**Kick-off: narrow bureau bookcase**

Our customers furnish small period houses and have no room for both a desk and a bookcase. We want one piece in the English manner of about 1920: three drawers, a desk behind a sloping fall, and a shallow bookcase with a leaded glass front on top. Plan for 100 a year.

**Room and handling**
- At most 670 mm wide, 450 mm deep and 1850 mm high, with the desk shut.
- At most 50 kg empty, so that two people can carry it upstairs.

**Desk**
- Writing height 650 to 750 mm, for an ordinary chair.
- A clear writing surface of at least 450 x 400 mm, within 1 degree of level.
- 180 N on the front edge, from someone leaning, must neither damage the desk nor tip the piece, even with the bookcase and the lowest drawer open. People forget steps, so this must hold however the desk was opened.
- At most 20 N at the hand to open or shut it.
- Letters in C6 envelopes (114 x 162 mm) stand upright inside.

**Storage**
- Each drawer holds 5 kg and opens with at most 40 N.
- Two adjustable shelves for books up to 130 mm deep, 10 kg a shelf, with at most 2 mm of sag.
- Desk and bookcase lock, with one key for both.

**Surroundings**
- Heated rooms, dry in winter and damp in summer. Nothing may jam or split.
- There will be children about. It should withstand a level pull of 100 N on the bookcase handle. Customers accept fixing it to a wall.

**Cost**
- Works cost at most £1,400 each. We won't pay for tooling that only a large series would repay.

## Design

**What the brief fixes first**

The worst load is a person leaning on the front edge of the open desk. I design for 200 N there, against the 180 N asked. The second load is the weather: oak moves about 1.5% across its grain in a year, so every sliding fit and every cross-grain joint has to allow for it.

**Stacking it in 390 mm of depth**

The bed is at 673 mm, and the carcass is 617 wide and 390 deep. The fall slopes at 51.5 degrees, which leaves a bureau top about 206 deep for the bookcase. Its shelves are 150 deep, enough for 130 mm books. At the 450 mm limit the top would gain 49 mm that those books don't need.

The bookcase has one door. A pair would put four 49 mm stiles across the front. Even at the 670 mm limit, with an opening of about 618, that leaves about 418 mm of glass against 517 with one door, and it needs more hinges and fittings.

**Supporting the fall when the user forgets**

Bars pulled out by hand are the simplest support. If they are forgotten, 200 N at 305 mm from the hinge is 61 Nm, resisted over at most the fall's 20 mm thickness: more than 3,000 N on the hinges. So the fall draws out its own bars, the lopers.

A lug on each end of the fall pulls a steel link, which passes through a slot in the bed to a pivot on the loper. With the fall down, a straight link would cross the front of the bed about 15 mm below its top, where the wood must stay whole. The link is therefore cranked upwards.

Each loper is 370 long and comes out 155, leaving 215 inside. Its felt reaches 153 from the hinge:

- 200 N on the edge puts 200 x 305 / 153 = 399 N on the two felts.
- The hinges are lifted by 199 N: on average 33 N for each of the six screws in the bed, and over twice that for those nearest the pin. With the load at one corner, one hinge takes nearly all of it, about 150 N on a screw. A 3 mm screw with 10 mm of thread in oak holds over 1,000 N (Wood Handbook formula).
- Each loper bends by 199 N x 153 mm = 30.5 Nm. Its section of 20 x 51.2 then sees 3.5 MPa, or about 7 MPa if the load sits at one corner. Oak carries several times that.

**Room for a damp summer**

Behind the front blocks, runner, guide and loper stack 132 mm of cross grain under the bed. At 1.5% they swell 2.0 mm. I leave 2.3: 0.8 above the loper and 1.5 below it. The price is a little droop. The loper's tail rises 0.8 over 215 and the felt lies 0.5 low, so the fall hangs about 0.4 degrees down.

Drawers have 2.5 above them. The tallest front, 161.5, and the rail under it swell up to 2.8, or 1.4 if the piece is built midway between dry and damp. The bed, bureau top and sides all move front to back together. Runners and the fall's end cleats cross the grain, so each is fixed at one place only.

**Oak for the shaped parts, plywood for the backs**

Veneered board would be cheaper, but the sloped sides, scrolled feet and moulded edges would expose its core. So carcass, fall and mouldings are solid oak, with 16 mm sides and a 20 mm bed.

Backs and drawer bottoms are 4 mm plywood. Backs of 16 mm oak would add 0.83 m² x 12 mm x 700 kg/m³ = 7.0 kg, which takes an estimated 46 kg past the limit, and they would move.

**Joints that a router can cut 100 times a year**

The cost aim rules out special machines, so the carcass is designed round a router and a few common cutters. Rails and bed have a one-sided dovetail at each end, runners have one along their edge, and all are driven into the sides from behind. The sockets are 8 deep, half the side, and stop 7 behind the front edge, where the boards' shoulders hide them. Inside corners keep the cutter's radius. Separate mouldings are run as strip and mitred; only the drawers' upright edgings, with their grain crosswise, are moulded on the end of a board and sawn off.

**Drawers without metal slides**

Waxed sides of 10 mm oak run on oak rails and runners. The largest drawer weighs about 3 kg; with 5 kg inside and a friction of 0.3 it needs 8 x 9.81 x 0.3 = 24 N. Further out it tips on the front rail, and its back end presses up. At 200 mm, with 156 left inside, its weight lies 28 ahead of the rail, and pulling at mid-height acts like another 81 x 0.3 = 24. The back end then presses with 78 x 52 / 156 = 26 N, and the drawer needs (78 + 2 x 26) x 0.3 = 39 N. Stopped there it comes just under 40 N, if friction is no higher and both handles are pulled. Three pairs of bought slides would run more easily and further, but add cost. Clearance is 1 mm a side.

Without a stop a drawer would pull right out, 8 kg when full. So two oak blocks, screwed to the inner edges of its runners, catch its back at 200 mm. They stand 12 above the runners. The back's lower edge is 6 above them and can tip up another 2.5, so 3.5 still catches, or about 2 in a dry winter. Unscrewed from below, the blocks let the drawer out.

**Shelves and leaded light**

Each shelf is 566 x 150 x 13. Rated at 120 N spread evenly, it sags 1.0 mm at a stiffness of 10 GPa. At 9 mm thick it would sag 2.6 under 100 N and fail. Brass pegs in holes at 32 mm pitch set its height.

The door holds twelve panes in lead cames. The soldered panel, 488 x 525, lies in a 493 x 529 rebate between putty beds, with pinned beads behind it, so it can be taken out for repair.

**Metalwork: bought, cut or cast**

Hinges, both locks, key, striking plate, cames, glass, pegs, screws and wall straps are bought. The two locks have the same works, so one key passes both. Links, lugs and the escutcheon are laser-cut sheet, which needs no tooling. Rosettes, pendants and the door plate are cast brass, since their relief would take long to mill; handle posts and pivot bushes are machined from brass bar.

**Order of assembly**

1. Join the sides with the bureau top. From behind, drive in the lower front rails, the top rail and bed with their uprights, the runners, the top pair with guides, and the back rails.
2. Add fillers, drawer stops, foot brackets and striking plate.
3. Slide in the lopers and place the links. Let the fall down on the lopers, screw its hinges to the bed, then fit the pivots from behind.
4. Slide the pigeonholes in from behind and screw on the back.
5. Build the bookcase, screw it to the bureau top and set the shelves.
6. Lead up the panel, bead it into the door, fit lock and pull, and hang the door, held open.
7. Glue up the drawers, fit their handles and slide them in from the top down. Screw each one's outward stops to the runners from below before the next goes in.

**Check against the brief**

- **Size:** met. 620 wide over the mouldings, 401 deep over the fall's lower edge, 1654 high.
- **Mass:** about 46 kg by estimate; to be weighed.
- **Writing height:** met, 673.
- **Writing surface:** met, 450 wide at the joint, where the hinge knuckles stand 2 mm proud. Elsewhere 532 is clear between the link pivots. Depth is met, 495 from the fall's edge to the pigeonholes. The knuckles set the width of the whole piece: at 598 over the mouldings it would be about 1 kg lighter, but they would be 428 apart and miss by 22 mm.
- **Level:** about 0.4 degrees low at rest. Loaded, in dry weather, I expect 0.8; to be tested.
- **180 N on the edge:** lopers and hinge screws pass by the sums above at 200 N. The panel's 8 mm tongues, which take the felts' push from the cleats, are still to be worked out, and the whole fall is to be tested.
- **Tipping under that load:** estimated at 219 N with door and bottom drawer open and the piece empty. 5 kg in that drawer, drawn out 200, takes off 49 x 17 / 305 = 3 N, which leaves about 216; to be tested.
- **Force on the fall:** about 18 N at the key by estimate; to be tested.
- **Letters:** met, 168 high inside.
- **Drawers:** about 24 N by calculation at first, and 39 N at 200 mm out; to be tested, since friction varies. By one handle, 178 off centre, the sides rub too: 39 / (1 - 2 x 0.3 x 178 / 156) = 124 N, a miss. Bought slides or a single middle handle must cure that before release.
- **Shelves:** met by calculation, 1.0 mm at 120 N and about 1.6 after years of load (Eurocode 5 creep factor 0.6), against 2; 150 deep.
- **Locks:** met, one key.
- **Damp and dry:** the clearances of the moving parts are enough if the piece is built midway between dry and damp. Built at its driest, the fall and the bottom drawer could jam in a damp summer, so the oak is brought to that midway moisture, about 9%, and metered before it is cut and fitted. The upright edgings of the drawer fronts have level grain, like the fronts themselves, and move with them; to be tested through a season. With upright grain, glued across the front's over up to 161.5 mm, they could crack or come loose, since the front moves up to 2.4 mm beneath them.
- **100 N pull on the bookcase handle:** missed when free-standing, met once strapped to the wall. Empty, it tips at about 78 N shut, and at 219 x 305 / 1214 = 55 N with fall, door and bottom drawer open. The straps, 1654 up, hold the rest of a pull at 1214: (100 - 55) x 1214 / 1654 = 33 N. The bookcase top has two pilot holes for them, and two straps, with screws and plugs, are packed with every piece.
- **Cost:** not costed, so £1,400 isn't shown. Parts, hours and the patterns for the castings must be priced at 100 a year first.

Two more weak spots stay open. The door has no catch besides its lock, so unlocked it can drift open; a small ball catch must be added. The 1 mm at the drawer sides is as loose as I would go.

The model that follows shows neither grain nor moisture, so both go to the workshop with the cutting list. Nor does it hold the wall straps, their screws and plugs, so these go on the packing list.

design.py (build123d, millimetres) builds the pieces and their assembly, and ends with product, the parts list, where each made piece names the folder of its shop programs. Its other words: bodies: what moves as one, the first standing still; joins: how the copies of a body hold; joints: a tree, each at 0 in the pose drawn; holds_by: the pair that keeps a setting, or hand, or load; stops: copies that meet at the end of a range; loops: pins that close a linkage; followers: pushed along until they touch; cables: drawn only; order: each copy with the way it comes from, and how far; show: about six seconds of the product at work; slack: loose by nature, but captive; pushed: stays until it is moved on; carries: the load of its use; yearly: how many are made in a year; spec: the ratings, loads, sizes and flows of such a product; turn: leaves its place by turning. Part 1 of 2:

FILE: design.py
"""Narrow oak bureau bookcase: three drawers, a fall on self-acting lopers, and a leaded door."""
from math import atan, cos, degrees, hypot, radians, sin, sqrt, tan

from build123d import *


# Joinery. Edges that hands meet are eased by sanding
FIT = 0.2  # play in glued joints
CORNER, FINE_CORNER = 3.5, 1.7  # inside corners keep the router's radius
HOUSING, TONGUE, NOTCH = 7, 6.7, 16  # housing depth, tongue length, shoulder that hides the housing
HOUSING_Y = NOTCH - 2 * CORNER - 0.5
TAIL, TAIL_TIP, TAIL_ANGLE, TAIL_R = 10, 12, 76, 2  # machine dovetails
TAIL_BACK = 6.5  # the centre of a tail's round back lies so far under the board's inner face
FLARE = 1 / tan(radians(TAIL_ANGLE))
TAIL_NECK = TAIL_TIP - 2 * TAIL * FLARE
DOVE, DOVE_TONGUE, DOVE_Y = 8, 7.7, 13  # stopped dovetail housings: rails, runners and bed are driven in from behind
DOVE_HOOK = DOVE_TONGUE * FLARE
DOWEL_D, DOWEL = 6, 25
PLY, GROOVE_PLAY = 4, 0.3
SMALL_SCREW, FLAP_SCREW, LOCK_SCREW, BACK_SCREW = (3, 12), (3, 16), (3, 20), (3, 20)
LUG_SCREW, BASE_SCREW, GUIDE_SCREW, LOPER_SCREW = (4, 16), (4, 30), (4, 45), (5, 20)
SCREW_HOLE, LUG_HOLE = (3.2, 6), (4.3, 8)  # clearance and countersink for 3 and 4 mm wood screws
GLAZING_PIN, MOULDING_PIN = (1.4, 25), (1.4, 20)  # driven through pilots that are drilled at fitting and left out here

# Bureau
WIDTH, DEPTH, SIDE = 617, 390, 16
INNER, BACK_Y = WIDTH / 2 - SIDE, DEPTH - PLY
SIDE_Z, BED_Z, TOP_Z, BOARD = 919, 673, 926, 20
FOOT, ARCH_R, ARCH_Z, ARCH_FLAT, CUSP_Z, CUSP_R = 58, 35, 49, 110, 80, 132
RAIL_ZS, RAIL, RAIL_DEPTH = (541, 380, 194), 22, 48
HOUSED = [*((z, RAIL) for z in RAIL_ZS), (BED_Z, BOARD)]
LAP, LAP_GAP = 11, 3  # runners are glued to the front rail, and lie dry in the side and on the back rail
RUNNER, TOP_RUNNER, RUNNER_LONG = 18, 56, BACK_Y - 2 * (RAIL_DEPTH - LAP) - LAP_GAP
RUNNER_Y = RAIL_DEPTH - LAP + RUNNER_LONG / 2
UPRIGHT, UPRIGHT_DEPTH, FILLER = 22, 30, 60
LOPER, LOPER_LONG, LOPER_PLAY = 20, 370, 0.5
LOPER_HEAD, LEDGE_DROP = 0.8, 1.5  # the gap above the loper, and its ledge's step down from the filler, let loper and guide swell
LOPER_X = INNER - LOPER_PLAY - LOPER
UPRIGHT_X = LOPER_X - LOPER_PLAY - UPRIGHT
UNDER_BED, LOPER_Z = BED_Z - BOARD, RAIL_ZS[0] + FILLER
LOPER_HIGH = UNDER_BED - LOPER_Z - LOPER_HEAD  # under load its tail bears up against the bed
DOWEL_AT = (UPRIGHT_X + UPRIGHT / 2, UPRIGHT_DEPTH / 2)
GUIDE_HIGH, GUIDE_LONG, LEDGE = 72, 2 * (RUNNER_Y - UPRIGHT_DEPTH), 15
GUIDE_SCREWS = [(x, DOWEL_AT[0] - INNER) for x in (-100, 100)]
PAD, PAD_LONG, PAD_LET, PAD_Y = 1, 50, 0.7, 2  # the felt is let into the loper
PAD_Z = LOPER_Z + LOPER_HIGH - PAD_LET
STOP, STOP_X = (40, 15, 5), 180
BRACKET, BRACKET_Y, BLOCK, BLOCK_HIGH = 12, 2, 18, 70
TOP_TAILS = range(212, 375, 32)
BACK_Z, BACK_LAP = RAIL_ZS[2] - RAIL, 12
BACK_XS, TOP_SCREW_Z, SIDE_SCREW_ZS = (-140, 140), -13, (220, 330, 460, 600, 760, 880)
BACK_SCREWS = [*[(x, z) for x in BACK_XS for z in (*(top - thick / 2 for top, thick in HOUSED), TOP_Z + TOP_SCREW_Z)],
               *[(way * (INNER + BACK_LAP / 2), z) for way in (-1, 1) for z in SIDE_SCREW_ZS]]

# Fall: y runs up the slope from the hinge pin, z outward from the writing face
SLOPE, FALL_HALF, FALL_LONG, FALL_GAP = 51.5, 302, 305, 1.2
SIN, COS = sin(radians(SLOPE)), cos(radians(SLOPE))
LIP_Z, LIP_X, CLEAT_X = 9, INNER - 1, 256.5
OVOLO, QUIRK = 6, 1.5
TOP_Y = ((SIDE_Z - BED_Z) * COS - LIP_Z) / SIN
BEVEL_S = TOP_Y * COS + (SIDE_Z - BED_Z) * SIN
CLEAT_TONGUE, CLEAT_TONGUE_THICK, CLEAT_HAUNCH = 20, 8, 22
PEG_YS, PEG_X, PEG_LONG, PEG_SLOT = (50, 160, 262), CLEAT_X + 9, 17, 11  # the first peg fixes the cleat, the others ride in slots
FALL = Pos(0, 0, BED_Z) * Rot(SLOPE, 0, 0)
FLAP = dict(long=28, reach=27, thick=2, knuckle=4, gap=0, screw=FLAP_SCREW, screws=((-8, 10), (8, 10), (0, 20)))  # back-flap hinge
FLAP_X = 239  # the knuckles leave 450 clear between them
KEY_Y, KEY_BOW, THROW, KEYWAY = 264, 64, 7, (16, 7)
TASSEL_AT, TASSEL_LEAN = (0, -10, -47), 30  # from the key's bow; its skirt lies on the fall
LOCK_THICK, LOCK_WALL, BIT = 8, 1.5, 9  # both locks have the same works, for one key
LOCK_PLATE, LOCK_BOX = (66, 62, LOCK_WALL), (42, 57, LOCK_THICK)
LOCK_SCREWS = [(x, FALL_LONG - y) for x in (-27, 27) for y in (14, 53)]
BOLT_X, BOLT_WIDE, BOLT_Z, BOLT_THICK, BOLT_TAIL = 6, 12, 2, 3, 10
STRIKE, STRIKE_SCREWS, BOLT_PLAY = (52, 20, 1.5), ((-18, -3), (18, -3)), 0.4  # let into the bevel of the top
STRIKE_AT = FALL * Pos(BOLT_X + BOLT_WIDE / 2, BEVEL_S) * Rot(90, 0, 0)
ESCUTCHEON, PIN_HOLE, ESCUTCHEON_PINS = 0.91, 1.4, ((-28, 4), (28, 4), (0, 12), (0, -24))
ESCUTCHEON_SCROLLS = ((16, 2, 115), (25, -7, 10), (10, -18, -70))  # centre, and the way each opens to the edge

# Loper linkage: a link from each cleat draws its loper out as the fall comes down
LUG_Y, LUG_HIGH, LUG_THICK, LUG_BEND, LUG_FOOT, LUG_LONG = 105, 15, 3.04, 3, 19, 54
LUG_SCREWS, LUG_EAR, LUG_ROUND = [(11.5, y) for y in (-20, 0, 20)], 9, (15, 3)
LINK, LINK_WIDE, LINK_THICK, LINK_KNEE, LINK_R, LINK_DROP = 195, 22, 3.04, (135, 44), 40, 38  # 11 gauge steel
BUSH_D, BUSH_LONG, BUSH_BORE, BUSH_SINK, FLANGE_D, FLANGE = 10, 3.6, 5.3, 11.4, 14, 2.5
PIVOT_SCREW, PIVOT_HEAD, PIVOT_NUT = (5, 16), 11.2, (5, 8, 4.7, 6.2)  # M5; it clamps the bush to the lug, and the link turns on the bush
PIVOT_SCREW_UP, LOPER_SCREW_UP = [BUSH_LONG + FLANGE - (BUSH_SINK - head) / 2 for head in (PIVOT_HEAD, 2 * LOPER_SCREW[0])]  # where the heads seat
LINK_SLOT = (30, 252, 7.5)  # through the bed
LUG_AT = (FALL * Pos(0, LUG_Y, -LUG_HIGH)).position
PIVOT_Z = BED_Z - LINK_DROP
PIVOT_Y = LUG_AT.Y + sqrt(LINK**2 - (LUG_AT.Z - PIVOT_Z) ** 2)
STROKE = PIVOT_Y - sqrt((LINK - hypot(LUG_Y, LUG_HIGH)) ** 2 - LINK_DROP**2)
SWING = 180 - SLOPE + degrees(atan((UNDER_BED - PAD_Z - PAD) / STROKE))

# Pigeonholes
PIGEON_Y, PIGEON_Z, PIGEON, DIVIDER, DIVIDER_LET = 190, 738, 8, 6, 3
DIVIDER_XS, DIVIDER_SWEEP, DIVIDER_TOE, DIVIDER_RISE = (-177, -59, 59, 177), 45, 40, 50
DIVIDER_Y = PIGEON_Y + 10

# Drawers, from the top down
DRAWER_PLAY, DRAWER_HEAD = 1, 2.5  # the gap above lets the oak swell
DRAWER_HALF = [half - DRAWER_PLAY for half in (UPRIGHT_X, INNER, INNER)]
DRAWER_HIGH = [above - z - DRAWER_HEAD for above, z in zip((UNDER_BED, *(r - RAIL for r in RAIL_ZS)), RAIL_ZS)]
HANDLE_X = (148, 178, 178)
BORDER, BORDER_THICK, FRONT = 16, 7, 14
DRAWER_SIDE, DRAWER_BACK, DRAWER_INSIDE, BACK_RISE = 10, 10, 325, 6
DRAWER_LONG = BORDER_THICK + FRONT + DRAWER_INSIDE + DRAWER_BACK
DRAWER_OUT, OUT_STOP, OUT_STOP_RISE = 200, (40, 10, 32), 12  # blocks on the runners catch the drawer's back before a full drawer binds
OUT_STOP_Y = DRAWER_LONG - DRAWER_BACK - DRAWER_OUT - OUT_STOP[0] / 2
OUT_SCREW, OUT_SCREW_XS = (3, 20), (-12, 12)
BOTTOM, BOTTOM_Z, GROOVE, TAIL_COUNT, TAIL_MARGIN = 4, 17, 4, (4, 5, 6), 13

# Bookcase
CASE_HALF, CASE_Y, CASE_SIDE, BASE, BASE_OVER = 299, 195, 15, 15, 11
CASE_INNER, CASE_DEPTH, CASE_Z = CASE_HALF - CASE_SIDE, DEPTH - CASE_Y, TOP_Z + BASE
CAP_Z, HEIGHT = 1613, 1654
CASE_HIGH = CAP_Z - CASE_Z
NOSE_R, COVE_R = 4, 5
CASE_TONGUE, CASE_TONGUE_BACK = 8, 26
CAP_RIM, CAP_HOLLOW = 36, 26  # the top is hollowed underneath
STRAP_SCREW, STRAP_SCREWS = (4, 25), [(x, CASE_DEPTH - 12) for x in (-200, 200)]  # pilots for the wall straps that are fitted in the room
PANEL_Y, BAR, BAR_THICK, BAR_LAP = CASE_DEPTH - 10, 50, 10, 12
BASE_SCREWS = [(x, y) for x in (-230, 230) for y in (45, 150)]
FRIEZE_Z, CORNICE_Z, CORNICE, BOSS_Z = 1545, 1605, 18, 1585
FRIEZE, DOOR_STOP, FRIEZE_TENON = 28, 8, (12, 1555, 1595)
BOSS_D, BOSS_HIGH, BOSS_KNEE, BOSS_RS = 34, 10, (13, 7.2), (31.6, 6.8)
SPIGOT_D, SPIGOT = 12, 10
SHELF_ZS, SHELF_DEEP, SHELF = (1126, 1350), 150, 13
PIN_D, PIN_DEEP, PIN_YS, PIN_PITCH = 5, 10, (50, 152), 32  # shelf pegs, 32 mm system
PIN_ZS = [SHELF_ZS[0] - PIN_D / 2 + k * PIN_PITCH for k in range(-2, 10)]
RETURN_PINS = [(x, -9, z) for z in (CORNICE_Z + 13, FRIEZE_Z + 5) for x in (-45, 45)]  # the returns are glued at the mitre and pinned, so that the sides can move

# Door: origin in the middle of its front face
DOOR_GAP, DOOR_THICK, FRAME = 1.5, 20, 49
DOOR_HALF, DOOR_HALF_HIGH = CASE_INNER - DOOR_GAP, (FRIEZE_Z - CASE_Z) / 2 - DOOR_GAP
DOOR_Z = (FRIEZE_Z + CASE_Z) / 2
DOOR = Pos(0, CASE_Y, DOOR_Z)
SIGHT_X, SIGHT_Z = DOOR_HALF - FRAME, DOOR_HALF_HIGH - FRAME
REBATE, REBATE_Y, BRIDLE, BEAD_PINS = 13, 6, 7, (-170, -50, 50, 170)
PITCH_X, PITCH_Z, CAME, HEART, GLASS, CEMENT = 120.5, 173, 6, 1, 2, 0.5
SOLDER, PUTTY = 0.8, 1  # the light is 2 or more a side under the rebate, and bedded clear of its solder on both faces
BEAD = DOOR_THICK - REBATE_Y - CAME - 2 * PUTTY
BUTT = dict(long=52, reach=20, thick=1.5, knuckle=5, gap=0.25, screw=SMALL_SCREW, screws=((-19, 12), (0, 12), (19, 12)))  # butt hinge
BUTT_ZS, BUTT_X, BUTT_Y = (-221, 221), CASE_INNER - DOOR_GAP / 2, -2.7
TO_PIN, PULL_Z, PLATE_KEY = 20, -29, 24
PULL_X = TO_PIN - DOOR_HALF  # on the line of the lock's key pin
PLATE, PLATE_PINS = 1.4, ((0, 42), (0, -29.5))
DOOR_LOCK = (-16, 32, -16, TO_PIN)  # its case about the key pin: x is up, y toward the door's edge
DOOR_LOCK_SCREWS = [(x, y) for x in (-11, 27) for y in (-10, 14)]
DOOR_LOCK_AT = Location(Plane((PULL_X, DOOR_THICK + LOCK_THICK, PULL_Z + PLATE_KEY), (0, 0, 1), (0, -1, 0)))
SHELF_Y = DOOR_THICK + LOCK_THICK + 0.5  # the shelves clear the lock at every height

# Drop handles: z points out of the wood
ROSE_D, ROSE = 40, 3.5
POST_D, POST, POST_ROUND, POST_PIVOT, FORK, FORK_DEEP = 12, 13, 3, 8, 5.4, 9
PETALS = ((2.8, -24, 11, 19.5, 0.8, 2.5), (5.2, -27.4, 49, 14.5, 0.8, 4))  # root, lean, length and radii of the pendant's side petals
EYE_R, PIVOT_D, PIVOT_PRESS = 3.2, 3, 0.03  # an ISO 2338 pin, pressed into the fork
STUD_D, STUD, STUD_THREAD, POST_HOLE, NUT_ROOM = 4, 24, 10, 4.5, 14  # M4
STUD_NUT = (STUD_D, 7, 3.2, 5)

CUT = Mode.SUBTRACT
LOW, LOW_Y = (Align.MIN, Align.MIN), (Align.CENTER, Align.MIN)
FACING_FRONT, FACING_BACK, FACING_LEFT, FACING_RIGHT = Rot(90, 0, 0), Rot(-90, 0, 0), Rot(0, -90, 0), Rot(0, 90, 0)


# Features that many pieces share

def box(x0, x1, y0, y1, z0, z1, mode=Mode.ADD):
    with Locations(((x0 + x1) / 2, (y0 + y1) / 2, (z0 + z1) / 2)):
        Box(abs(x1 - x0), abs(y1 - y0), abs(z1 - z0), mode=mode)


def recess(plane, u0, u1, v0, v1, depth, radius=CORNER, mode=CUT):
    """A routed recess, sunk along the plane's normal. A narrow one has round ends."""
    size = abs(u1 - u0), abs(v1 - v0)
    with BuildSketch(plane) as shape:
        with Locations(((u0 + u1) / 2, (v0 + v1) / 2)):
            if min(size) > 2 * radius + 0.5:
                RectangleRounded(*size, radius)
            else:
                SlotOverall(max(size), min(size), rotation=90 * (size[1] > size[0]))
    extrude(shape.sketch, depth, dir=plane.z_dir, mode=mode)


def drill(places, d, depth):
    with Locations(*places):
        Hole(d / 2, depth)


def pilot(places, d, length):
    drill(places, round(0.7 * d, 1), length + 0.6)


def countersink(places, d, head, depth):
    with Locations(*places):
        CounterSinkHole(d / 2, head / 2, depth, 90)


def corners(shape, points):
    return [v for v in shape.vertices() if any(hypot(v.X - x, v.Y - y) < 0.01 for x, y in points)]


def outline(*points):
    """A face through the points; a third number is the radius of the arc that ends there."""
    with BuildSketch() as face:
        with BuildLine():
            for a, b in zip(points, (*points[1:], points[0])):
                RadiusArc(a[:2], b[:2], b[2]) if len(b) > 2 else Line(a[:2], b[:2])
        make_face()
    return face.sketch


def tongued(half, deep, front=NOTCH, back=0, tongue=TONGUE):
    """The plan of a board with a shouldered tongue at each end."""
    with BuildSketch() as plan:
        Rectangle(2 * half, deep, align=LOW_Y)
        with Locations((0, front)):
            Rectangle(2 * (half + tongue), deep - front - back, align=LOW_Y)
        fillet(corners(plan, [(x, y) for x in (-half, half) for y in (front, deep - back)[:1 + (back > 0)]]), CORNER)
    return plan.sketch


def tail(flat, play=0):
    """A dovetail that stands on y = 0 with rounded roots: straight from z = 0 to flat, and half round below, as its cutter leaves the socket."""
    neck, long, root = (TAIL_NECK - play) / 2, TAIL - play, TAIL_BACK - FIT
    with BuildPart() as piece:
        with BuildSketch() as half:
            Polygon((0, -1), (root, -1), (root, 0), (neck, 0), (neck + long * FLARE, long), (0, long), align=None)
            fillet(corners(half, [(neck, 0)]), TAIL_R)
        revolve(axis=Axis.Y, revolution_arc=180)
        extrude(half.sketch + half.sketch.mirror(Plane.YZ), flat, dir=(0, 0, 1))
    return piece.part


def dovetailed(plan, thick):
    """A board under z = 0, with a barefaced dovetail along the underside of each tongue."""
    with BuildPart() as board:
        extrude(plan, thick, dir=(0, 0, -1))
        with BuildSketch(Plane.XZ.shift_origin((0, 0, -thick))):
            Polygon((INNER, DOVE_HOOK), (INNER, -DOVE_HOOK), (INNER + 2 * DOVE_TONGUE, -DOVE_HOOK), align=None)
            mirror(about=Plane.YZ)
        extrude(amount=DEPTH, both=True, mode=CUT)
    return board.part


def undercut():
    """What the dovetail cutter takes from a housing. It runs in along -y to the origin, with the housing's lower lip on z = 0."""
    r = TAIL_TIP / 2 - DOVE * FLARE
    with BuildPart() as room:
        with BuildSketch(Plane.XZ) as half:
            Polygon((0, 0), (DOVE, 0), (DOVE, TAIL_TIP / 2), (0, r), align=None)
        revolve(axis=Axis.X)
        extrude(half.sketch + half.sketch.mirror(Plane.XY), DEPTH, dir=(0, 1, 0))
    return Pos(0, 0, r) * room.part


def strip(section, length, start=45, end=-45):
    """A mitred length of moulding along x. The section lies in y and z, the length is taken at y = 0."""
    with BuildPart() as piece:
        extrude(Plane.YZ * section, length, both=True)
        for way, mitre in ((-1, start), (1, end)):
            split(bisect_by=Plane((way * length / 2, 0, 0), z_dir=(-way, way * tan(radians(mitre)), 0)))
    return piece.part


def mould_edges(waste, edges):
    """Runs a moulding along edges (middle, inward direction). The waste's section is (inward, z)."""
    for middle, (x, y) in edges:
        extrude(Plane(middle, (x, y, 0), (y, -x, 0)) * waste, WIDTH, both=True, mode=CUT)


def on_hinge(place, hinge):
    return [place * Pos(x, y, -hinge["gap"]) for x, y in hinge["screws"]]


def let_in(place, hinge):
    """The recess and the pilot holes for a leaf that lies under the place's xy plane."""
    recess(Plane(place), -hinge["long"] / 2 - FIT, hinge["long"] / 2 + FIT, -10, hinge["reach"] + FIT, -hinge["gap"] - hinge["thick"])
    pilot(on_hinge(place, hinge), *hinge["screw"])


def butt_at(x, y, z):
    return Location(Plane((x, y, z), (0, 0, 1), (-1, 0, 0)))


OTHER_LEAF = Rot(0, 180, 0)


# Bureau carcass. Boards over 200 wide are glued up from strips, and drawn in one piece

def make_right_side():
    with BuildPart() as side:
        with BuildSketch(Plane.YZ) as shape:
            add(outline((0, 0), (FOOT, 0), (FOOT, ARCH_Z - ARCH_R), (FOOT + ARCH_R, ARCH_Z, ARCH_R), (ARCH_FLAT, ARCH_Z),
                        (DEPTH / 2, CUSP_Z, -CUSP_R), (DEPTH - ARCH_FLAT, ARCH_Z, -CUSP_R), (DEPTH - FOOT - ARCH_R, ARCH_Z),
                        (DEPTH - FOOT, ARCH_Z - ARCH_R, ARCH_R), (DEPTH - FOOT, 0), (DEPTH, 0), (DEPTH, SIDE_Z), (TOP_Y, SIDE_Z),
                        (0, BED_Z + LIP_Z / COS)))
            fillet(corners(shape, [(DEPTH / 2, CUSP_Z)]), CORNER)
        extrude(amount=SIDE, dir=(1, 0, 0))
        for top, thick in HOUSED:
            recess(Plane.YZ, HOUSING_Y, DEPTH + 10, top - thick + DOVE_HOOK, top + FIT, DOVE)
            add(Pos(0, DOVE_Y, top - thick + DOVE_HOOK) * undercut(), mode=CUT)
        recess(Plane.YZ, PIGEON_Y + HOUSING_Y, DEPTH + 10, PIGEON_Z - PIGEON, PIGEON_Z + FIT, HOUSING)
        recess(Plane.YZ, BACK_Y, DEPTH + 10, BACK_Z - 2 * CORNER, TOP_Z, BACK_LAP)
        with Locations(*[Pos(0, y, TOP_Z - BOARD + TAIL_BACK) * Rot(0, 0, -90) for y in TOP_TAILS]):
            add(tail(BOARD), mode=CUT)
        pilot([Pos(BACK_LAP / 2, DEPTH, z) * FACING_BACK for z in SIDE_SCREW_ZS], *BACK_SCREW)
    return side.part


def make_left_side():
    return make_right_side().mirror(Plane.YZ)


def make_rail():
    with BuildPart() as rail:
        add(dovetailed(tongued(INNER, RAIL_DEPTH, tongue=DOVE_TONGUE), RAIL))
        box(-WIDTH, WIDTH, RAIL_DEPTH - LAP, RAIL_DEPTH, -RAIL / 2, 0, CUT)
    return rail.part


def dowel_holes(z):
    drill([(way * DOWEL_AT[0], DOWEL_AT[1], z) for way in (-1, 1)], DOWEL_D + 0.1, DOWEL / 2 + 0.5)


def make_top_rail():
    with BuildPart() as rail:
        add(make_rail())
        dowel_holes(0)
    return rail.part


def make_back_rail():
    with BuildPart() as rail:
        add(make_rail())
        pilot([Pos(x, -PLY, -RAIL / 2) * FACING_FRONT for x in BACK_XS], *BACK_SCREW)
    return rail.part


def runner_section(wide):
    """The side's inner face is y = 0."""
    return outline((-wide, 0), (DOVE_TONGUE, 0), (DOVE_TONGUE, -RAIL), (0, DOVE_HOOK - RAIL), (0, -RAIL), (-wide, -RAIL))

def make_runner(wide=RUNNER):
    """Drilled for an outward stop toward either end, so it serves left and right."""
    with BuildPart() as runner:
        add(strip(runner_section(wide), RUNNER_LONG, 0, 0))
        for way in (-1, 1):
            box(way * (RUNNER_LONG / 2 - LAP), way * RUNNER_LONG, -wide, wide, -RAIL, -RAIL / 2, CUT)
            pilot([Pos(way * (RUNNER_Y - OUT_STOP_Y) + x, -wide - OUT_STOP[1], -RAIL / 2) * FACING_FRONT for x in OUT_SCREW_XS], *OUT_SCREW)
    return runner.part


def make_top_runner():
    with BuildPart() as runner:
        add(make_runner(TOP_RUNNER))
        countersink([Pos(x, y, -RAIL) * OTHER_LEAF for x, y in GUIDE_SCREWS], *LUG_HOLE, RAIL)
    return runner.part


def make_bed():
    with BuildPart() as bed:
        add(dovetailed(Pos(0, FALL_GAP) * tongued(INNER, BACK_Y - FALL_GAP, NOTCH - FALL_GAP, tongue=DOVE_TONGUE), BOARD))
        for way in (-1, 1):
            x = way * (LOPER_X - BUSH_LONG / 2)
            recess(Plane.XY, x - LINK_SLOT[2] / 2, x + LINK_SLOT[2] / 2, *LINK_SLOT[:2], -BOARD)
            let_in(Pos(way * FLAP_X, 0, 0), FLAP)
        dowel_holes(-BOARD)
        pilot([Pos(x, DEPTH, -BOARD / 2) * FACING_BACK for x in BACK_XS], *BACK_SCREW)
    return bed.part

def make_bureau_top():
    lap = TOP_Z - SIDE_Z
    with BuildPart() as top:
        box(-WIDTH / 2, WIDTH / 2, TOP_Y, DEPTH, -lap, 0)
        box(-INNER, INNER, TOP_Y, BACK_Y, -BOARD, -lap)
        with Locations(*[Pos(way * INNER, y, TAIL_BACK - BOARD) * Rot(0, 0, -90 * way) for way in (-1, 1) for y in TOP_TAILS]):
            add(tail(BOARD - lap - TAIL_BACK, FIT))
        bevel = Plane(Pos(0, 0, -TOP_Z) * STRIKE_AT)
        split(bisect_by=bevel, keep=Keep.BOTTOM)
        recess(bevel, -STRIKE[0] / 2 - FIT, STRIKE[0] / 2 + FIT, -BOARD, BOARD, -STRIKE[2])
        recess(bevel, -BOLT_WIDE / 2 - 3, BOLT_WIDE / 2 + 3, BOLT_Z - 0.7, BOLT_Z + BOLT_THICK + 0.7, -THROW)
        pilot([bevel.location * Pos(screw) for screw in STRIKE_SCREWS], *SMALL_SCREW)
        for x in DIVIDER_XS:
            recess(Plane.XY.offset(-BOARD), x - (DIVIDER + FIT) / 2, x + (DIVIDER + FIT) / 2, DIVIDER_Y + DIVIDER_SWEEP - 4, DEPTH, DIVIDER_LET)
        pilot([(x, CASE_Y + y, BASE) for x, y in BASE_SCREWS], *BASE_SCREW)
        pilot([Pos(x, DEPTH, TOP_SCREW_Z) * FACING_BACK for x in BACK_XS], *BACK_SCREW)
    return top.part


def make_stick(x, y, z):
    with BuildPart() as stick:
        box(-x / 2, x / 2, 0, y, 0, z)
    return stick.part


def make_upright():
    high = UNDER_BED - RAIL_ZS[0]
    with BuildPart() as upright:
        add(make_stick(UPRIGHT, UPRIGHT_DEPTH, high))
        drill([(0, DOWEL_AT[1], z) for z in (0, high)], DOWEL_D + 0.1, DOWEL / 2 + 0.5)
    return upright.part


def make_filler():
    return make_stick(LOPER + 2 * LOPER_PLAY, UPRIGHT_DEPTH, FILLER)


def guide_section():
    """It guides the top drawer on one face, and the loper on the other and on its ledge. The side's inner face is y = 0."""
    face, back, ledge = UPRIGHT_X - INNER, UPRIGHT_X + UPRIGHT - INNER, FILLER - LEDGE_DROP
    return outline((face, 0), (face, GUIDE_HIGH), (back, GUIDE_HIGH), (back, ledge), (-LOPER_PLAY, ledge), (-LOPER_PLAY, ledge - LEDGE),
                   (back, ledge - LEDGE), (back, 0))


def make_guide():
    with BuildPart() as guide:
        add(strip(guide_section(), GUIDE_LONG, 0, 0))
        pilot([(x, y, -RAIL) for x, y in GUIDE_SCREWS], *GUIDE_SCREW)
    return guide.part


def make_drawer_stop():
    return make_stick(*STOP)


def make_outward_stop():
    """The runner's inner edge is y = 0, its top z = 0."""
    long, thick, high = OUT_STOP
    with BuildPart() as stop:
        box(-long / 2, long / 2, -thick, 0, OUT_STOP_RISE - high, OUT_STOP_RISE)
        countersink([Pos(x, -thick, -RAIL / 2) * FACING_FRONT for x in OUT_SCREW_XS], *SCREW_HOLE, thick)
    return stop.part


def make_glue_block():
    return make_stick(BLOCK, BLOCK, BLOCK_HIGH)


def make_bracket():
    """x runs inward from the side, z down from the rail."""
    with BuildPart() as bracket:
        with BuildSketch(Plane.XZ) as shape:
            add(outline((0, 0), (127, 0), (127, -11), (118, -11), (93, -41, 30), (92, -48), (48, -86, -46), (39, -87), (13, -111, 26),
                        (11, -120), (0, -121)))
            fillet(corners(shape, [(118, -11), (93, -41), (39, -87), (13, -111)]), FINE_CORNER)
        extrude(amount=BRACKET / 2, both=True)
    return bracket.part


def make_back():
    with BuildPart() as back:
        box(-INNER - BACK_LAP + 0.5, INNER + BACK_LAP - 0.5, -PLY, 0, 0, SIDE_Z - BACK_Z)
        countersink([Pos(x, 0, z - BACK_Z) * FACING_BACK for x, z in BACK_SCREWS], *SCREW_HOLE, PLY)
    return back.part


def make_pigeonhole_shelf():
    with BuildPart() as shelf:
        extrude(tongued(INNER, BACK_Y - PIGEON_Y - LAP_GAP), PIGEON, dir=(0, 0, -1))
        for x in DIVIDER_XS:
            recess(Plane.XY, x - (DIVIDER + FIT) / 2, x + (DIVIDER + FIT) / 2, DIVIDER_Y - PIGEON_Y - 4, DEPTH, -DIVIDER_LET)
    return shelf.part


def make_divider():
    high, deep = TOP_Z - BOARD - PIGEON_Z + 2 * DIVIDER_LET - FIT, BACK_Y - DIVIDER_Y - LAP_GAP
    toe, rise = DIVIDER_TOE, DIVIDER_RISE
    r = (rise**2 + (DIVIDER_SWEEP / 2) ** 2) / DIVIDER_SWEEP
    with BuildPart() as divider:
        with BuildSketch(Plane.YZ):
            add(outline((deep, 0), (0, 0), (0, toe), (DIVIDER_SWEEP / 2, toe + rise, r), (DIVIDER_SWEEP, toe + 2 * rise, -r),
                        (DIVIDER_SWEEP, high), (deep, high)))
        extrude(amount=DIVIDER / 2, both=True)
    return divider.part


# Fall and lopers

def ovolo():
    z = BOARD - QUIRK
    return outline((-1, z - OVOLO), (0, z - OVOLO), (OVOLO, z, OVOLO), (OVOLO, BOARD + 1), (-1, BOARD + 1))


FALL_EDGES = [((0, FALL_GAP, 0), (0, 1)), ((0, FALL_LONG, 0), (0, -1))]
CHEEK = (BOARD - CLEAT_TONGUE_THICK) / 2


def make_fall_panel():
    with BuildPart() as panel:
        box(-CLEAT_X, CLEAT_X, FALL_GAP, FALL_LONG, 0, BOARD)
        with BuildSketch(Plane.XY.offset(CHEEK)) as tongues:
            with Locations((0, FALL_GAP)):
                add(tongued(CLEAT_X, FALL_LONG - FALL_GAP, CLEAT_HAUNCH, CLEAT_HAUNCH, CLEAT_TONGUE))
            with Locations(*[(way * PEG_X, y) for way in (-1, 1) for y in PEG_YS[1:]]):
                SlotOverall(PEG_SLOT, DOWEL_D + 0.1, rotation=90, mode=CUT)
        extrude(amount=CLEAT_TONGUE_THICK)
        drill([(way * PEG_X, PEG_YS[0], 0) for way in (-1, 1)], DOWEL_D + 0.1, BOARD)
        mould_edges(ovolo(), FALL_EDGES)
        for wide, long, deep in (LOCK_PLATE, LOCK_BOX):
            recess(Plane.XY, -wide / 2 - FIT, wide / 2 + FIT, FALL_LONG - long - FIT, FALL_LONG + 10, deep)
        recess(Plane.XY, -KEYWAY[1] / 2, KEYWAY[1] / 2, KEY_Y + KEYWAY[1] / 2 - KEYWAY[0], KEY_Y + KEYWAY[1] / 2, BOARD)
        pilot([(x, y, 0) for x, y in LOCK_SCREWS], *SMALL_SCREW)
        for way in (-1, 1):
            let_in(Pos(way * FLAP_X, 0, 0) * OTHER_LEAF, FLAP)
    return panel.part


def make_right_cleat():
    with BuildPart() as cleat:
        box(CLEAT_X, FALL_HALF, FALL_GAP, FALL_LONG, 0, BOARD)
        box(LIP_X, FALL_HALF, 0, FALL_LONG, 0, LIP_Z, CUT)
        mould_edges(ovolo(), [*FALL_EDGES, ((FALL_HALF, 0, 0), (-1, 0))])
        end = CLEAT_HAUNCH - 3 * CORNER - 1
        recess(Plane.YZ.offset(CLEAT_X), FALL_GAP + end, FALL_LONG - end, CHEEK - FIT / 2, BOARD - CHEEK + FIT / 2, CLEAT_TONGUE + 0.5)
        drill([(PEG_X, y, 0) for y in PEG_YS], DOWEL_D + 0.1, PEG_LONG)
        pilot([(LOPER_X + x, LUG_Y + y, -LUG_THICK) for x, y in LUG_SCREWS], *LUG_SCREW)
    return cleat.part


def make_left_cleat():
    return make_right_cleat().mirror(Plane.YZ)


def make_right_loper():
    with BuildPart() as loper:
        add(make_stick(LOPER, LOPER_LONG, LOPER_HIGH))
        box(-LOPER, LOPER, 0, PAD_LONG + 2 * PAD_Y, LOPER_HIGH - PAD_LET, LOPER_HIGH, CUT)
        pilot([Pos(-LOPER / 2 - LOPER_SCREW_UP, PIVOT_Y, PIVOT_Z - LOPER_Z) * FACING_LEFT], *LOPER_SCREW)
    return loper.part


def make_left_loper():
    return make_right_loper().mirror(Plane.YZ)


def make_pad():
    return make_stick(LOPER - 2, PAD_LONG, PAD)


def make_link():
    """Cranked, so that it clears the front of the bed when the fall is down."""
    with BuildPart() as link:
        with BuildSketch():
            with BuildLine():
                FilletPolyline((0, 0), LINK_KNEE, (LINK, 0), radius=LINK_R)
                offset(amount=LINK_WIDE / 2)
            make_face()
            with Locations((0, 0), (LINK, 0)):
                Circle((BUSH_D + 0.3) / 2, mode=CUT)
        extrude(amount=LINK_THICK / 2, both=True)
    return link.part


def make_lug():
    """An angle: the foot lies on z = 0 toward +x, the ear stands at x = 0."""
    t, r, ear = LUG_THICK, LUG_BEND, LUG_EAR
    with BuildPart() as lug:
        with BuildSketch(Plane.XZ) as section:
            Polygon((0, 0), (LUG_FOOT, 0), (LUG_FOOT, t), (t, t), (t, LUG_HIGH + ear), (0, LUG_HIGH + ear), align=None)
            fillet(corners(section, [(0, 0)]), r + t)
            fillet(corners(section, [(t, t)]), r)
        extrude(amount=LUG_LONG / 2, both=True)
        fillet(lug.edges().filter_by(Axis.X).group_by(Axis.Z)[-1], LUG_ROUND[0])
        fillet(lug.edges().filter_by(Axis.Z).group_by(Axis.X)[-1], LUG_ROUND[1])
        countersink([(x, y, t) for x, y in LUG_SCREWS], *LUG_HOLE, t)
        drill([Pos(0, 0, LUG_HIGH) * FACING_RIGHT], BUSH_BORE, t)
    return lug.part


def make_pivot_bush():
    with BuildPart() as bush:
        Cylinder(BUSH_D / 2, BUSH_LONG, align=(Align.CENTER, Align.CENTER, Align.MIN))
        with Locations((0, 0, BUSH_LONG + FLANGE / 2)):
            Cylinder(FLANGE_D / 2, FLANGE)
        countersink([(0, 0, BUSH_LONG + FLANGE)], BUSH_BORE, BUSH_SINK, BUSH_LONG + FLANGE)
    return bush.part


def keyhole(d=5.4, slot=3, long=11):
    with BuildSketch() as hole:
        Circle(d / 2)
        Rectangle(slot, long, align=(Align.CENTER, Align.MAX))
    return hole.sketch


def make_escutcheon():
    with BuildPart() as plate:
        with BuildSketch():
            add(outline((0, 17), (5, 12, 5), (11, 7, -7), (17, 9), (28, 13, 12), (36, 2, 9), (32, -6, 12), (32, -14, 9), (23, -19, 7),
                        (19, -16), (14, -25, 9), (7, -26, -9), (0, -32, 10)))
            for x, y, turn in ESCUTCHEON_SCROLLS:
                with Locations(Pos(x, y) * Rot(0, 0, turn)):
                    Circle(3.2, mode=CUT)
                    Rectangle(12, 1.6, align=(Align.MIN, Align.CENTER), mode=CUT)
            mirror(about=Plane.YZ)
            add(keyhole(), mode=CUT)
            with Locations(*ESCUTCHEON_PINS):
                Circle(PIN_HOLE / 2, mode=CUT)
        extrude(amount=ESCUTCHEON)
    return plate.part


# Drawers: the origin is under the middle of the front's inner face

def tail_heights(n):
    last = DRAWER_HIGH[n] - TAIL_MARGIN
    return [round(BOTTOM_Z + (last - BOTTOM_Z) * k / (TAIL_COUNT[n] - 1), 1) for k in range(TAIL_COUNT[n])]


def drawer_end(n, thick, foot):
    half = DRAWER_HALF[n]
    with BuildPart() as end:
        box(-half, half, -thick, 0, foot, DRAWER_HIGH[n])
        box(-half, half, -GROOVE, 0, BOTTOM_Z - (BOTTOM + FIT) / 2, BOTTOM_Z + (BOTTOM + FIT) / 2, CUT)
        with Locations(*[Plane((way * (half - DRAWER_SIDE + TAIL_BACK), 0, z), (0, 0, way), (way, 0, 0)) for way in (-1, 1) for z in tail_heights(n)]):
            add(tail(DRAWER_SIDE), mode=CUT)
    return end.part


def make_drawer_front(n):
    with BuildPart() as front:
        add(drawer_end(n, FRONT, 0))
        drill([Pos(way * HANDLE_X[n], 0, DRAWER_HIGH[n] / 2) * FACING_BACK for way in (-1, 1)], POST_HOLE, FRONT)
    return front.part


def make_drawer_back(n):
    """The tails come through it. Its lower edge is raised to pass over the drawer stops, and the outward stops catch it."""
    return drawer_end(n, DRAWER_BACK, BACK_RISE)


def make_drawer_side(n):
    """The same at both ends, so it serves left and right. Its outer face is x = 0."""
    half = DRAWER_INSIDE / 2
    with BuildPart() as side:
        box(0, DRAWER_SIDE, -half, half, 0, DRAWER_HIGH[n])
        with Locations(*[Plane((DRAWER_SIDE - TAIL_BACK, way * half, z), (0, 0, way), (-1, 0, 0)) for way in (-1, 1) for z in tail_heights(n)]):
            add(tail(DRAWER_SIDE - TAIL_BACK, FIT))
        box(DRAWER_SIDE - GROOVE, DRAWER_SIDE, -half - TAIL, half + TAIL, BOTTOM_Z - (BOTTOM + FIT) / 2, BOTTOM_Z + (BOTTOM + FIT) / 2, CUT)
    return side.part


def make_drawer_bottom(n):
    return make_stick(2 * (DRAWER_HALF[n] - DRAWER_SIDE + GROOVE - GROOVE_PLAY), DRAWER_INSIDE + 2 * (GROOVE - GROOVE_PLAY), BOTTOM)


def border_section():
    return outline((0, 0), (0, BORDER_THICK), (4, BORDER_THICK), (9, 4, 5.7), (14, 1.5, -6.3), (BORDER, 1.5), (BORDER, 0))


def make_long_border(n):
    return strip(border_section(), 2 * DRAWER_HALF[n])


def make_end_border(n):
    """Its grain runs across the strip, level like the front's, so that both move together."""
    return strip(border_section(), DRAWER_HIGH[n])


# Drop handles

def lobe(long, root, tip):
    """A half-round rib along x that swells toward its round end."""
    with BuildPart() as rib:
        revolve(outline((0, 0), (0, root), (long - tip, tip), (long, 0, tip)).faces(), Axis.X, 180)
    return rib.part


def dome(d, high):
    with BuildPart() as cap:
        revolve((Plane.XZ * outline((0, 0), (0, high), (d / 2, 0, (d**2 / 4 + high**2) / 2 / high))).faces(), Axis.Z)
    return cap.part


def rosette_casting():
    """Four shells between four pointed leaves, each leaf with a boss."""
    r, plate = ROSE_D / 2, 1.6
    with BuildPart() as rose:
        with BuildSketch():
            Circle(r - 3)
            RegularPolygon(r + 1.5, 4)
            for turn in (-17, 0, 17):
                with PolarLocations(r - 3, 4, 45 + turn):
                    Circle(2.8)
        extrude(amount=plate)
        with Locations((0, 0, plate)):
            for turn in (-17, 0, 17):
                with PolarLocations(4, 4, 45 + turn):
                    add(lobe(r - 4.6, 0.9, 2.3))
            with PolarLocations(11.5, 4):
                add(dome(6, 2.6))
        with BuildSketch(Plane.XY.offset(plate)):
            with PolarLocations(r - 5.5, 4):
                Polygon((0, 4.2), (3, 3), (6, 0), (3, -3), (0, -4.2), (0, -3), (2.2, -1.9), (3.8, 0), (2.2, 1.9), (0, 3), align=None)
        extrude(amount=1.4)
        Cylinder(POST_D / 2 + 0.5, ROSE, align=(Align.CENTER, Align.CENTER, Align.MIN))
    return rose.part


def door_plate_casting():
    with BuildPart() as plate:
        with BuildSketch():
            add(outline((0, 46), (5, 42, 6), (11.5, 35, 6.5), (13, 32), (13, -19), (11.5, -22), (5, -29, 6.5), (0, -33, 6)))
            mirror(about=Plane.YZ)
        extrude(amount=PLATE)
        with BuildSketch(Plane.XY.offset(PLATE)):
            Polygon((0, -27), (12, -17), (12, 30), (0, 40), (-12, 30), (-12, -17), align=None)
        extrude(amount=ROSE - PLATE, taper=70)
        with Locations(*[(x, y, PLATE) for x in (-7.5, 7.5) for y in (37.5, -24.5)]):
            add(dome(5, 1.8))
        extrude(Pos(0, PLATE_KEY) * keyhole(), ROSE, dir=(0, 0, 1), mode=CUT)
    return plate.part


def drilled(casting, place, d):
    with BuildPart() as piece:
        add(casting)
        drill([place], d, ROSE)
    return piece.part


def make_rosette():
    return drilled(rosette_casting(), Pos(), POST_HOLE)


def make_door_plate():
    """Two pins keep it from turning on its post."""
    with BuildPart() as plate:
        add(drilled(door_plate_casting(), Pos(), POST_HOLE))
        drill(PLATE_PINS, PIN_HOLE, ROSE)
    return plate.part


def make_post():
    """A forked head on an M4 stud."""
    with BuildPart() as post:
        Cylinder(POST_D / 2, POST, align=(Align.CENTER, Align.CENTER, Align.MIN))
        fillet(post.edges().sort_by(Axis.Z)[-1], POST_ROUND)
        Cylinder(STUD_D / 2, STUD, align=(Align.CENTER, Align.CENTER, Align.MAX))
        box(-FORK / 2, FORK / 2, -POST_D, POST_D, POST - FORK_DEEP, POST, CUT)
        drill([Pos(0, 0, POST_PIVOT) * FACING_RIGHT], PIVOT_D - PIVOT_PRESS, POST_D)
    return post.part

def pendant_casting():
    """It hangs toward -y from its eye, and spreads into a five-lobed leaf."""
    neck = POST_D / 2 + 0.5
    with BuildPart() as pendant:
        with BuildSketch():
            add(outline((0, -neck), (5, -neck), (5, -14), (10, -29, -26), (14, -28.5, 6), (12, -39.5, 5.7), (9, -38), (4, -43.5, 4.5), (0, -47.5, 8)))
            mirror(about=Plane.YZ)
        extrude(amount=EYE_R, dir=(0, 0, -1))
        with Locations(Pos(0, -neck - 0.5) * Rot(0, 0, -90)):
            add(lobe(38.5, 1.7, 3))
        for way in (-1, 1):
            for x, y, turn, long, root, tip in PETALS:
                with Locations(Pos(way * x, y) * Rot(0, 0, -90 + way * turn)):
                    add(lobe(long, root, tip))
        with BuildSketch(Plane.YZ):
            Circle(EYE_R)
            Rectangle(neck + 2, 2 * EYE_R - 1, align=(Align.MAX, Align.CENTER))
        extrude(amount=FORK / 2 - 0.2, both=True)
    return pendant.part


def make_pendant():
    return drilled(pendant_casting(), FACING_RIGHT, PIVOT_D + FIT)


# Bookcase: y runs back from the front of its sides

def base_moulding():
    top = 2 * NOSE_R
    return outline((-1, 0), (NOSE_R, 0), (0, NOSE_R, NOSE_R), (NOSE_R, top, NOSE_R), (NOSE_R + COVE_R, top + COVE_R, -COVE_R), (NOSE_R + COVE_R, BASE), (-1, BASE))


def cap_moulding():
    high = HEIGHT - CAP_Z
    return outline((-1, 11), (0, 11), (5, 16, 5), (7, 16), (20, 26, -13.45), (33, 36, 13.45), (33, high), (-1, high))


def three_edges(half, front):
    return [((0, front, 0), (0, 1)), ((-half, 0, 0), (1, 0)), ((half, 0, 0), (-1, 0))]


def case_grooves(z, depth):
    """For the sides' tongues and for the back."""
    for way in (-1, 1):
        recess(Plane.XY.offset(z), way * (CASE_INNER - FIT), way * (CASE_INNER + CASE_TONGUE), HOUSING_Y - 2, CASE_DEPTH - CASE_TONGUE_BACK + 9, depth)
    recess(Plane.XY.offset(z), -CASE_INNER - HOUSING - 3, CASE_INNER + HOUSING + 3, PANEL_Y, PANEL_Y + PLY + FIT, depth)


def make_case_base():
    with BuildPart() as base:
        box(-CASE_HALF - BASE_OVER, CASE_HALF + BASE_OVER, -BASE_OVER, CASE_DEPTH, 0, BASE)
        mould_edges(base_moulding(), three_edges(CASE_HALF + BASE_OVER, -BASE_OVER))
        case_grooves(BASE, -HOUSING)
        countersink([(x, y, BASE) for x, y in BASE_SCREWS], 4.4, 8, BASE)
    return base.part

def make_case_top():
    with BuildPart() as top:
        box(-CASE_HALF, CASE_HALF, 0, CASE_DEPTH, 0, HEIGHT - CAP_Z)
        mould_edges(cap_moulding(), three_edges(CASE_HALF, 0))
        case_grooves(0, HOUSING)
        recess(Plane.XY, CAP_RIM - CASE_HALF, CASE_HALF - CAP_RIM, CAP_RIM, PANEL_Y - 10, CAP_HOLLOW, 12)
        pilot([(x, y, HEIGHT - CAP_Z) for x, y in STRAP_SCREWS], *STRAP_SCREW)
    return top.part


def case_side():
    """Its inner face is x = 0, its foot z = 0."""
    with BuildPart() as side:
        box(0, CASE_SIDE, 0, CASE_DEPTH, 0, CASE_HIGH)
        extrude(Plane((0, 0, CASE_HIGH / 2), (0, 0, -1), (1, 0, 0)) * tongued(CASE_HIGH / 2, CASE_DEPTH, NOTCH, CASE_TONGUE_BACK), CASE_TONGUE, dir=(1, 0, 0))
        box(0, HOUSING, PANEL_Y, PANEL_Y + PLY + FIT, 0, CASE_HIGH, CUT)
        thick, low, high = FRIEZE_TENON
        recess(Plane.YZ, FRIEZE - thick, FRIEZE + FIT, low - CASE_Z - 2 * CORNER, high - CASE_Z + 2 * CORNER, HOUSING)
        drill([Pos(0, y, z - CASE_Z) * FACING_LEFT for y in PIN_YS for z in PIN_ZS], PIN_D, PIN_DEEP)
    return side.part


def make_right_case_side():
    with BuildPart() as side:
        add(case_side())
        for z in BUTT_ZS:
            let_in(butt_at(BUTT_X - CASE_INNER, BUTT_Y, DOOR_Z + z - CASE_Z), BUTT)
    return side.part


def make_left_case_side():
    _, y, z = (Pos(0, 0, DOOR_Z - CASE_Z) * DOOR_LOCK_AT * Pos(BOLT_X + BOLT_WIDE / 2, 0, BOLT_Z + BOLT_THICK / 2)).position
    with BuildPart() as side:
        add(case_side().mirror(Plane.YZ))
        recess(Plane.YZ, y - BOLT_THICK / 2 - 0.5, y + BOLT_THICK / 2 + 0.5, z - BOLT_WIDE / 2 - 3, z + BOLT_WIDE / 2 + 3, -THROW)
    return side.part


def make_frieze():
    """Its rebate is the door's stop."""
    thick, low, high = FRIEZE_TENON
    foot = FRIEZE_Z - DOOR_STOP
    with BuildPart() as frieze:
        box(-CASE_INNER, CASE_INNER, 0, FRIEZE, 0, CAP_Z - foot)
        extrude(Plane.XZ.offset(-FRIEZE) * tongued(CASE_INNER, CAP_Z - foot, low - foot, CAP_Z - high), thick, dir=(0, -1, 0))
        box(-CASE_INNER, CASE_INNER, 0, DOOR_THICK, 0, DOOR_STOP, CUT)
        drill([Pos(0, 0, BOSS_Z - foot) * FACING_FRONT], SPIGOT_D, SPIGOT + 1)
    return frieze.part


def make_boss():
    with BuildPart() as boss:
        revolve((Plane.XZ * outline((0, -SPIGOT), (0, BOSS_HIGH), (*BOSS_KNEE, BOSS_RS[0]), (BOSS_D / 2, 1, BOSS_RS[1]), (BOSS_D / 2, 0),
                                    (SPIGOT_D / 2 - 0.05, 0), (SPIGOT_D / 2 - 0.05, -SPIGOT))).faces(), Axis.Z)
    return boss.part


def cornice_section():
    return outline((0, 0), (-3, 0), (-4, 3, 4), (-8, 10, -9), (-11, 15, 5.7), (-8, CORNICE, 3), (0, CORNICE))


def bead_section():
    return outline((0, 0), (-6, 0), (-11, 5, 5), (-8, 9.5, 4.9), (-3, 15, -9), (-3, 17), (0, 17))


def make_front_moulding(section):
    return strip(section, 2 * CASE_HALF)


def make_left_moulding(section):
    return strip(section, CASE_DEPTH, start=0)


def make_right_moulding(section):
    return strip(section, CASE_DEPTH, end=0)


def make_back_bar():
    """Rebated behind for the two panels; what stands between the rebates runs on as its tenons."""
    with BuildPart() as bar:
        box(-BAR / 2, BAR / 2, PLY - BAR_THICK, 0, 0, CASE_HIGH)
        box(BAR_LAP - BAR / 2, BAR / 2 - BAR_LAP, 0, PLY, -TONGUE, CASE_HIGH + TONGUE)
    return bar.part


def make_back_panel():
    return make_stick(CASE_INNER + TONGUE - BAR / 2 + BAR_LAP - GROOVE_PLAY, PLY, CASE_HIGH + HOUSING + TONGUE)


def make_shelf():
    return make_stick(2 * CASE_INNER - 2, SHELF_DEEP, SHELF)


# Door

def stile(way):
    """Rebated behind for the glass, and slotted at each end for the rails' tenons."""
    with BuildPart() as piece:
        box(0, way * FRAME, 0, DOOR_THICK, -DOOR_HALF_HIGH, DOOR_HALF_HIGH)
        box(0, way * REBATE, REBATE_Y, DOOR_THICK, -DOOR_HALF_HIGH, DOOR_HALF_HIGH, CUT)
        for end in (-1, 1):
            box(0, way * FRAME, REBATE_Y, REBATE_Y + BRIDLE + FIT, end * (SIGHT_Z + REBATE), end * DOOR_HALF_HIGH, CUT)
    return piece.part


def make_hinge_stile():
    with BuildPart() as piece:
        add(stile(1))
        for z in BUTT_ZS:
            let_in(butt_at(BUTT_X - SIGHT_X, BUTT_Y, z) * OTHER_LEAF, BUTT)
    return piece.part


def make_lock_stile():
    x, key = PULL_X + SIGHT_X, PULL_Z + PLATE_KEY + KEYWAY[1] / 2
    with BuildPart() as piece:
        add(stile(-1))
        recess(Plane.XZ, x - KEYWAY[1] / 2, x + KEYWAY[1] / 2, key - KEYWAY[0], key, -DOOR_THICK)
        drill([Pos(x, 0, PULL_Z) * FACING_FRONT], POST_HOLE, DOOR_THICK)
        drill([Pos(x, DOOR_THICK, PULL_Z) * FACING_BACK], NUT_ROOM, DOOR_THICK - FRONT)
        pilot([Pos(SIGHT_X, 0, 0) * DOOR_LOCK_AT * Pos(screw) for screw in DOOR_LOCK_SCREWS], *LOCK_SCREW)
    return piece.part


def make_door_rail():
    with BuildPart() as rail:
        box(-SIGHT_X, SIGHT_X, 0, REBATE_Y, 0, FRAME)
        box(-SIGHT_X - REBATE, SIGHT_X + REBATE, REBATE_Y, DOOR_THICK, REBATE, FRAME)
        box(-DOOR_HALF, DOOR_HALF, REBATE_Y, REBATE_Y + BRIDLE, REBATE, FRAME)
    return rail.part


def glazing_section():
    return outline((0, 0), (0, BEAD), (REBATE, BEAD), (REBATE, 0))


def make_glazing_bead(sight):
    return strip(glazing_section(), 2 * (sight + REBATE))


# Bought parts

def make_came(long, joints=()):
    """H-section lead along z, with a button of solder on both faces at each crossing."""
    leaf = GLASS / 2 + 0.1
    with BuildPart() as came:
        with BuildSketch():
            add(outline((0, 0), (0, CAME / 2), (1, CAME / 2), (CAME / 2, leaf + 0.5, 2.2), (CAME / 2, leaf), (HEART / 2, leaf), (HEART / 2, 0)))
            mirror(about=Plane.YZ)
            mirror(about=Plane.XZ)
        extrude(amount=long / 2, both=True)
        for z in joints:
            with Locations(Pos(0, -CAME / 2, z) * FACING_FRONT, Pos(0, CAME / 2, z) * FACING_BACK):
                add(dome(10, SOLDER))
    return came.part


def make_pane():
    with BuildPart() as pane:
        Box(PITCH_X - HEART - 2 * CEMENT, GLASS, PITCH_Z - HEART - 2 * CEMENT)
    return pane.part


def make_putty():
    """The bed on one face of the light and half way round its edge. The solder on the border lies within it"""
    with BuildPart() as putty:
        with BuildSketch(Plane.XZ):
            Rectangle(2 * (SIGHT_X + REBATE), 2 * (SIGHT_Z + REBATE))
            Rectangle(4 * PITCH_X - CAME, 3 * PITCH_Z - CAME, mode=CUT)
        extrude(amount=CAME / 2 + PUTTY)
        Box(4 * PITCH_X + CAME, CAME, 3 * PITCH_Z + CAME, mode=CUT)
    return putty.part


def make_leaf(hinge, moving):
    """One half of a riveted hinge. The pin lies along x; it is fast in the fixed leaf's three knuckles and free in the moving leaf's two."""
    long, r, top = hinge["long"], hinge["knuckle"] / 2, -hinge["gap"]
    with BuildPart() as leaf:
        recess(Plane.XY.offset(top), -long / 2, long / 2, -10, hinge["reach"], -hinge["thick"], mode=Mode.ADD)
        box(-long, long, -10, r + 0.2, -r, r, CUT)
        for k in range(moving, 5, 2):
            x, wide = (k - 2) * long / 5, long / 5 - 0.2 * moving
            box(x - wide / 2, x + wide / 2, 0, r + 0.2, top - hinge["thick"], top)
            with Locations(Pos(x, 0, 0) * FACING_RIGHT):
                Cylinder(r, wide)
        with Locations(FACING_RIGHT):
            Cylinder(r / 2 + 0.05 * moving, long, mode=CUT if moving else Mode.ADD)
        countersink(on_hinge(Pos(), hinge), *SCREW_HOLE, hinge["thick"])
    return leaf.part


def lock_works(to_pin, keyhole_turn):
    """The room in a lock's case for key and bolt. The key comes in along -z to the origin, and the bolt shoots along y."""
    with BuildPart() as room:
        box(BOLT_X - 0.1, BOLT_X + BOLT_WIDE + 0.1, -BOLT_TAIL - 0.2, to_pin, BOLT_Z - 0.1, BOLT_Z + BOLT_THICK + 0.1)
        with Locations((0, 0, LOCK_THICK / 2)):
            Cylinder(BIT + 0.5, LOCK_THICK - 2 * LOCK_WALL)
        with Locations((0, 0, LOCK_WALL)):
            Cylinder(2.3, 2)
        extrude(Pos(0, 0, LOCK_THICK) * Rot(0, 0, keyhole_turn) * keyhole(4.6, 2.4, BIT + 0.5), LOCK_WALL + 0.5, dir=(0, 0, -1))
    return room.part


def make_fall_lock():
    with BuildPart() as lock:
        for wide, long, deep in (LOCK_PLATE, LOCK_BOX):
            recess(Plane.XY, -wide / 2, wide / 2, FALL_LONG - long, FALL_LONG + 10, deep, mode=Mode.ADD)
        box(-50, 50, FALL_LONG, FALL_LONG + 10, 0, BOARD, CUT)
        add(Pos(0, KEY_Y) * lock_works(FALL_LONG - KEY_Y, 0), mode=CUT)
        countersink([Pos(x, y, 0) * OTHER_LEAF for x, y in LOCK_SCREWS], *SCREW_HOLE, LOCK_PLATE[2])
    return lock.part
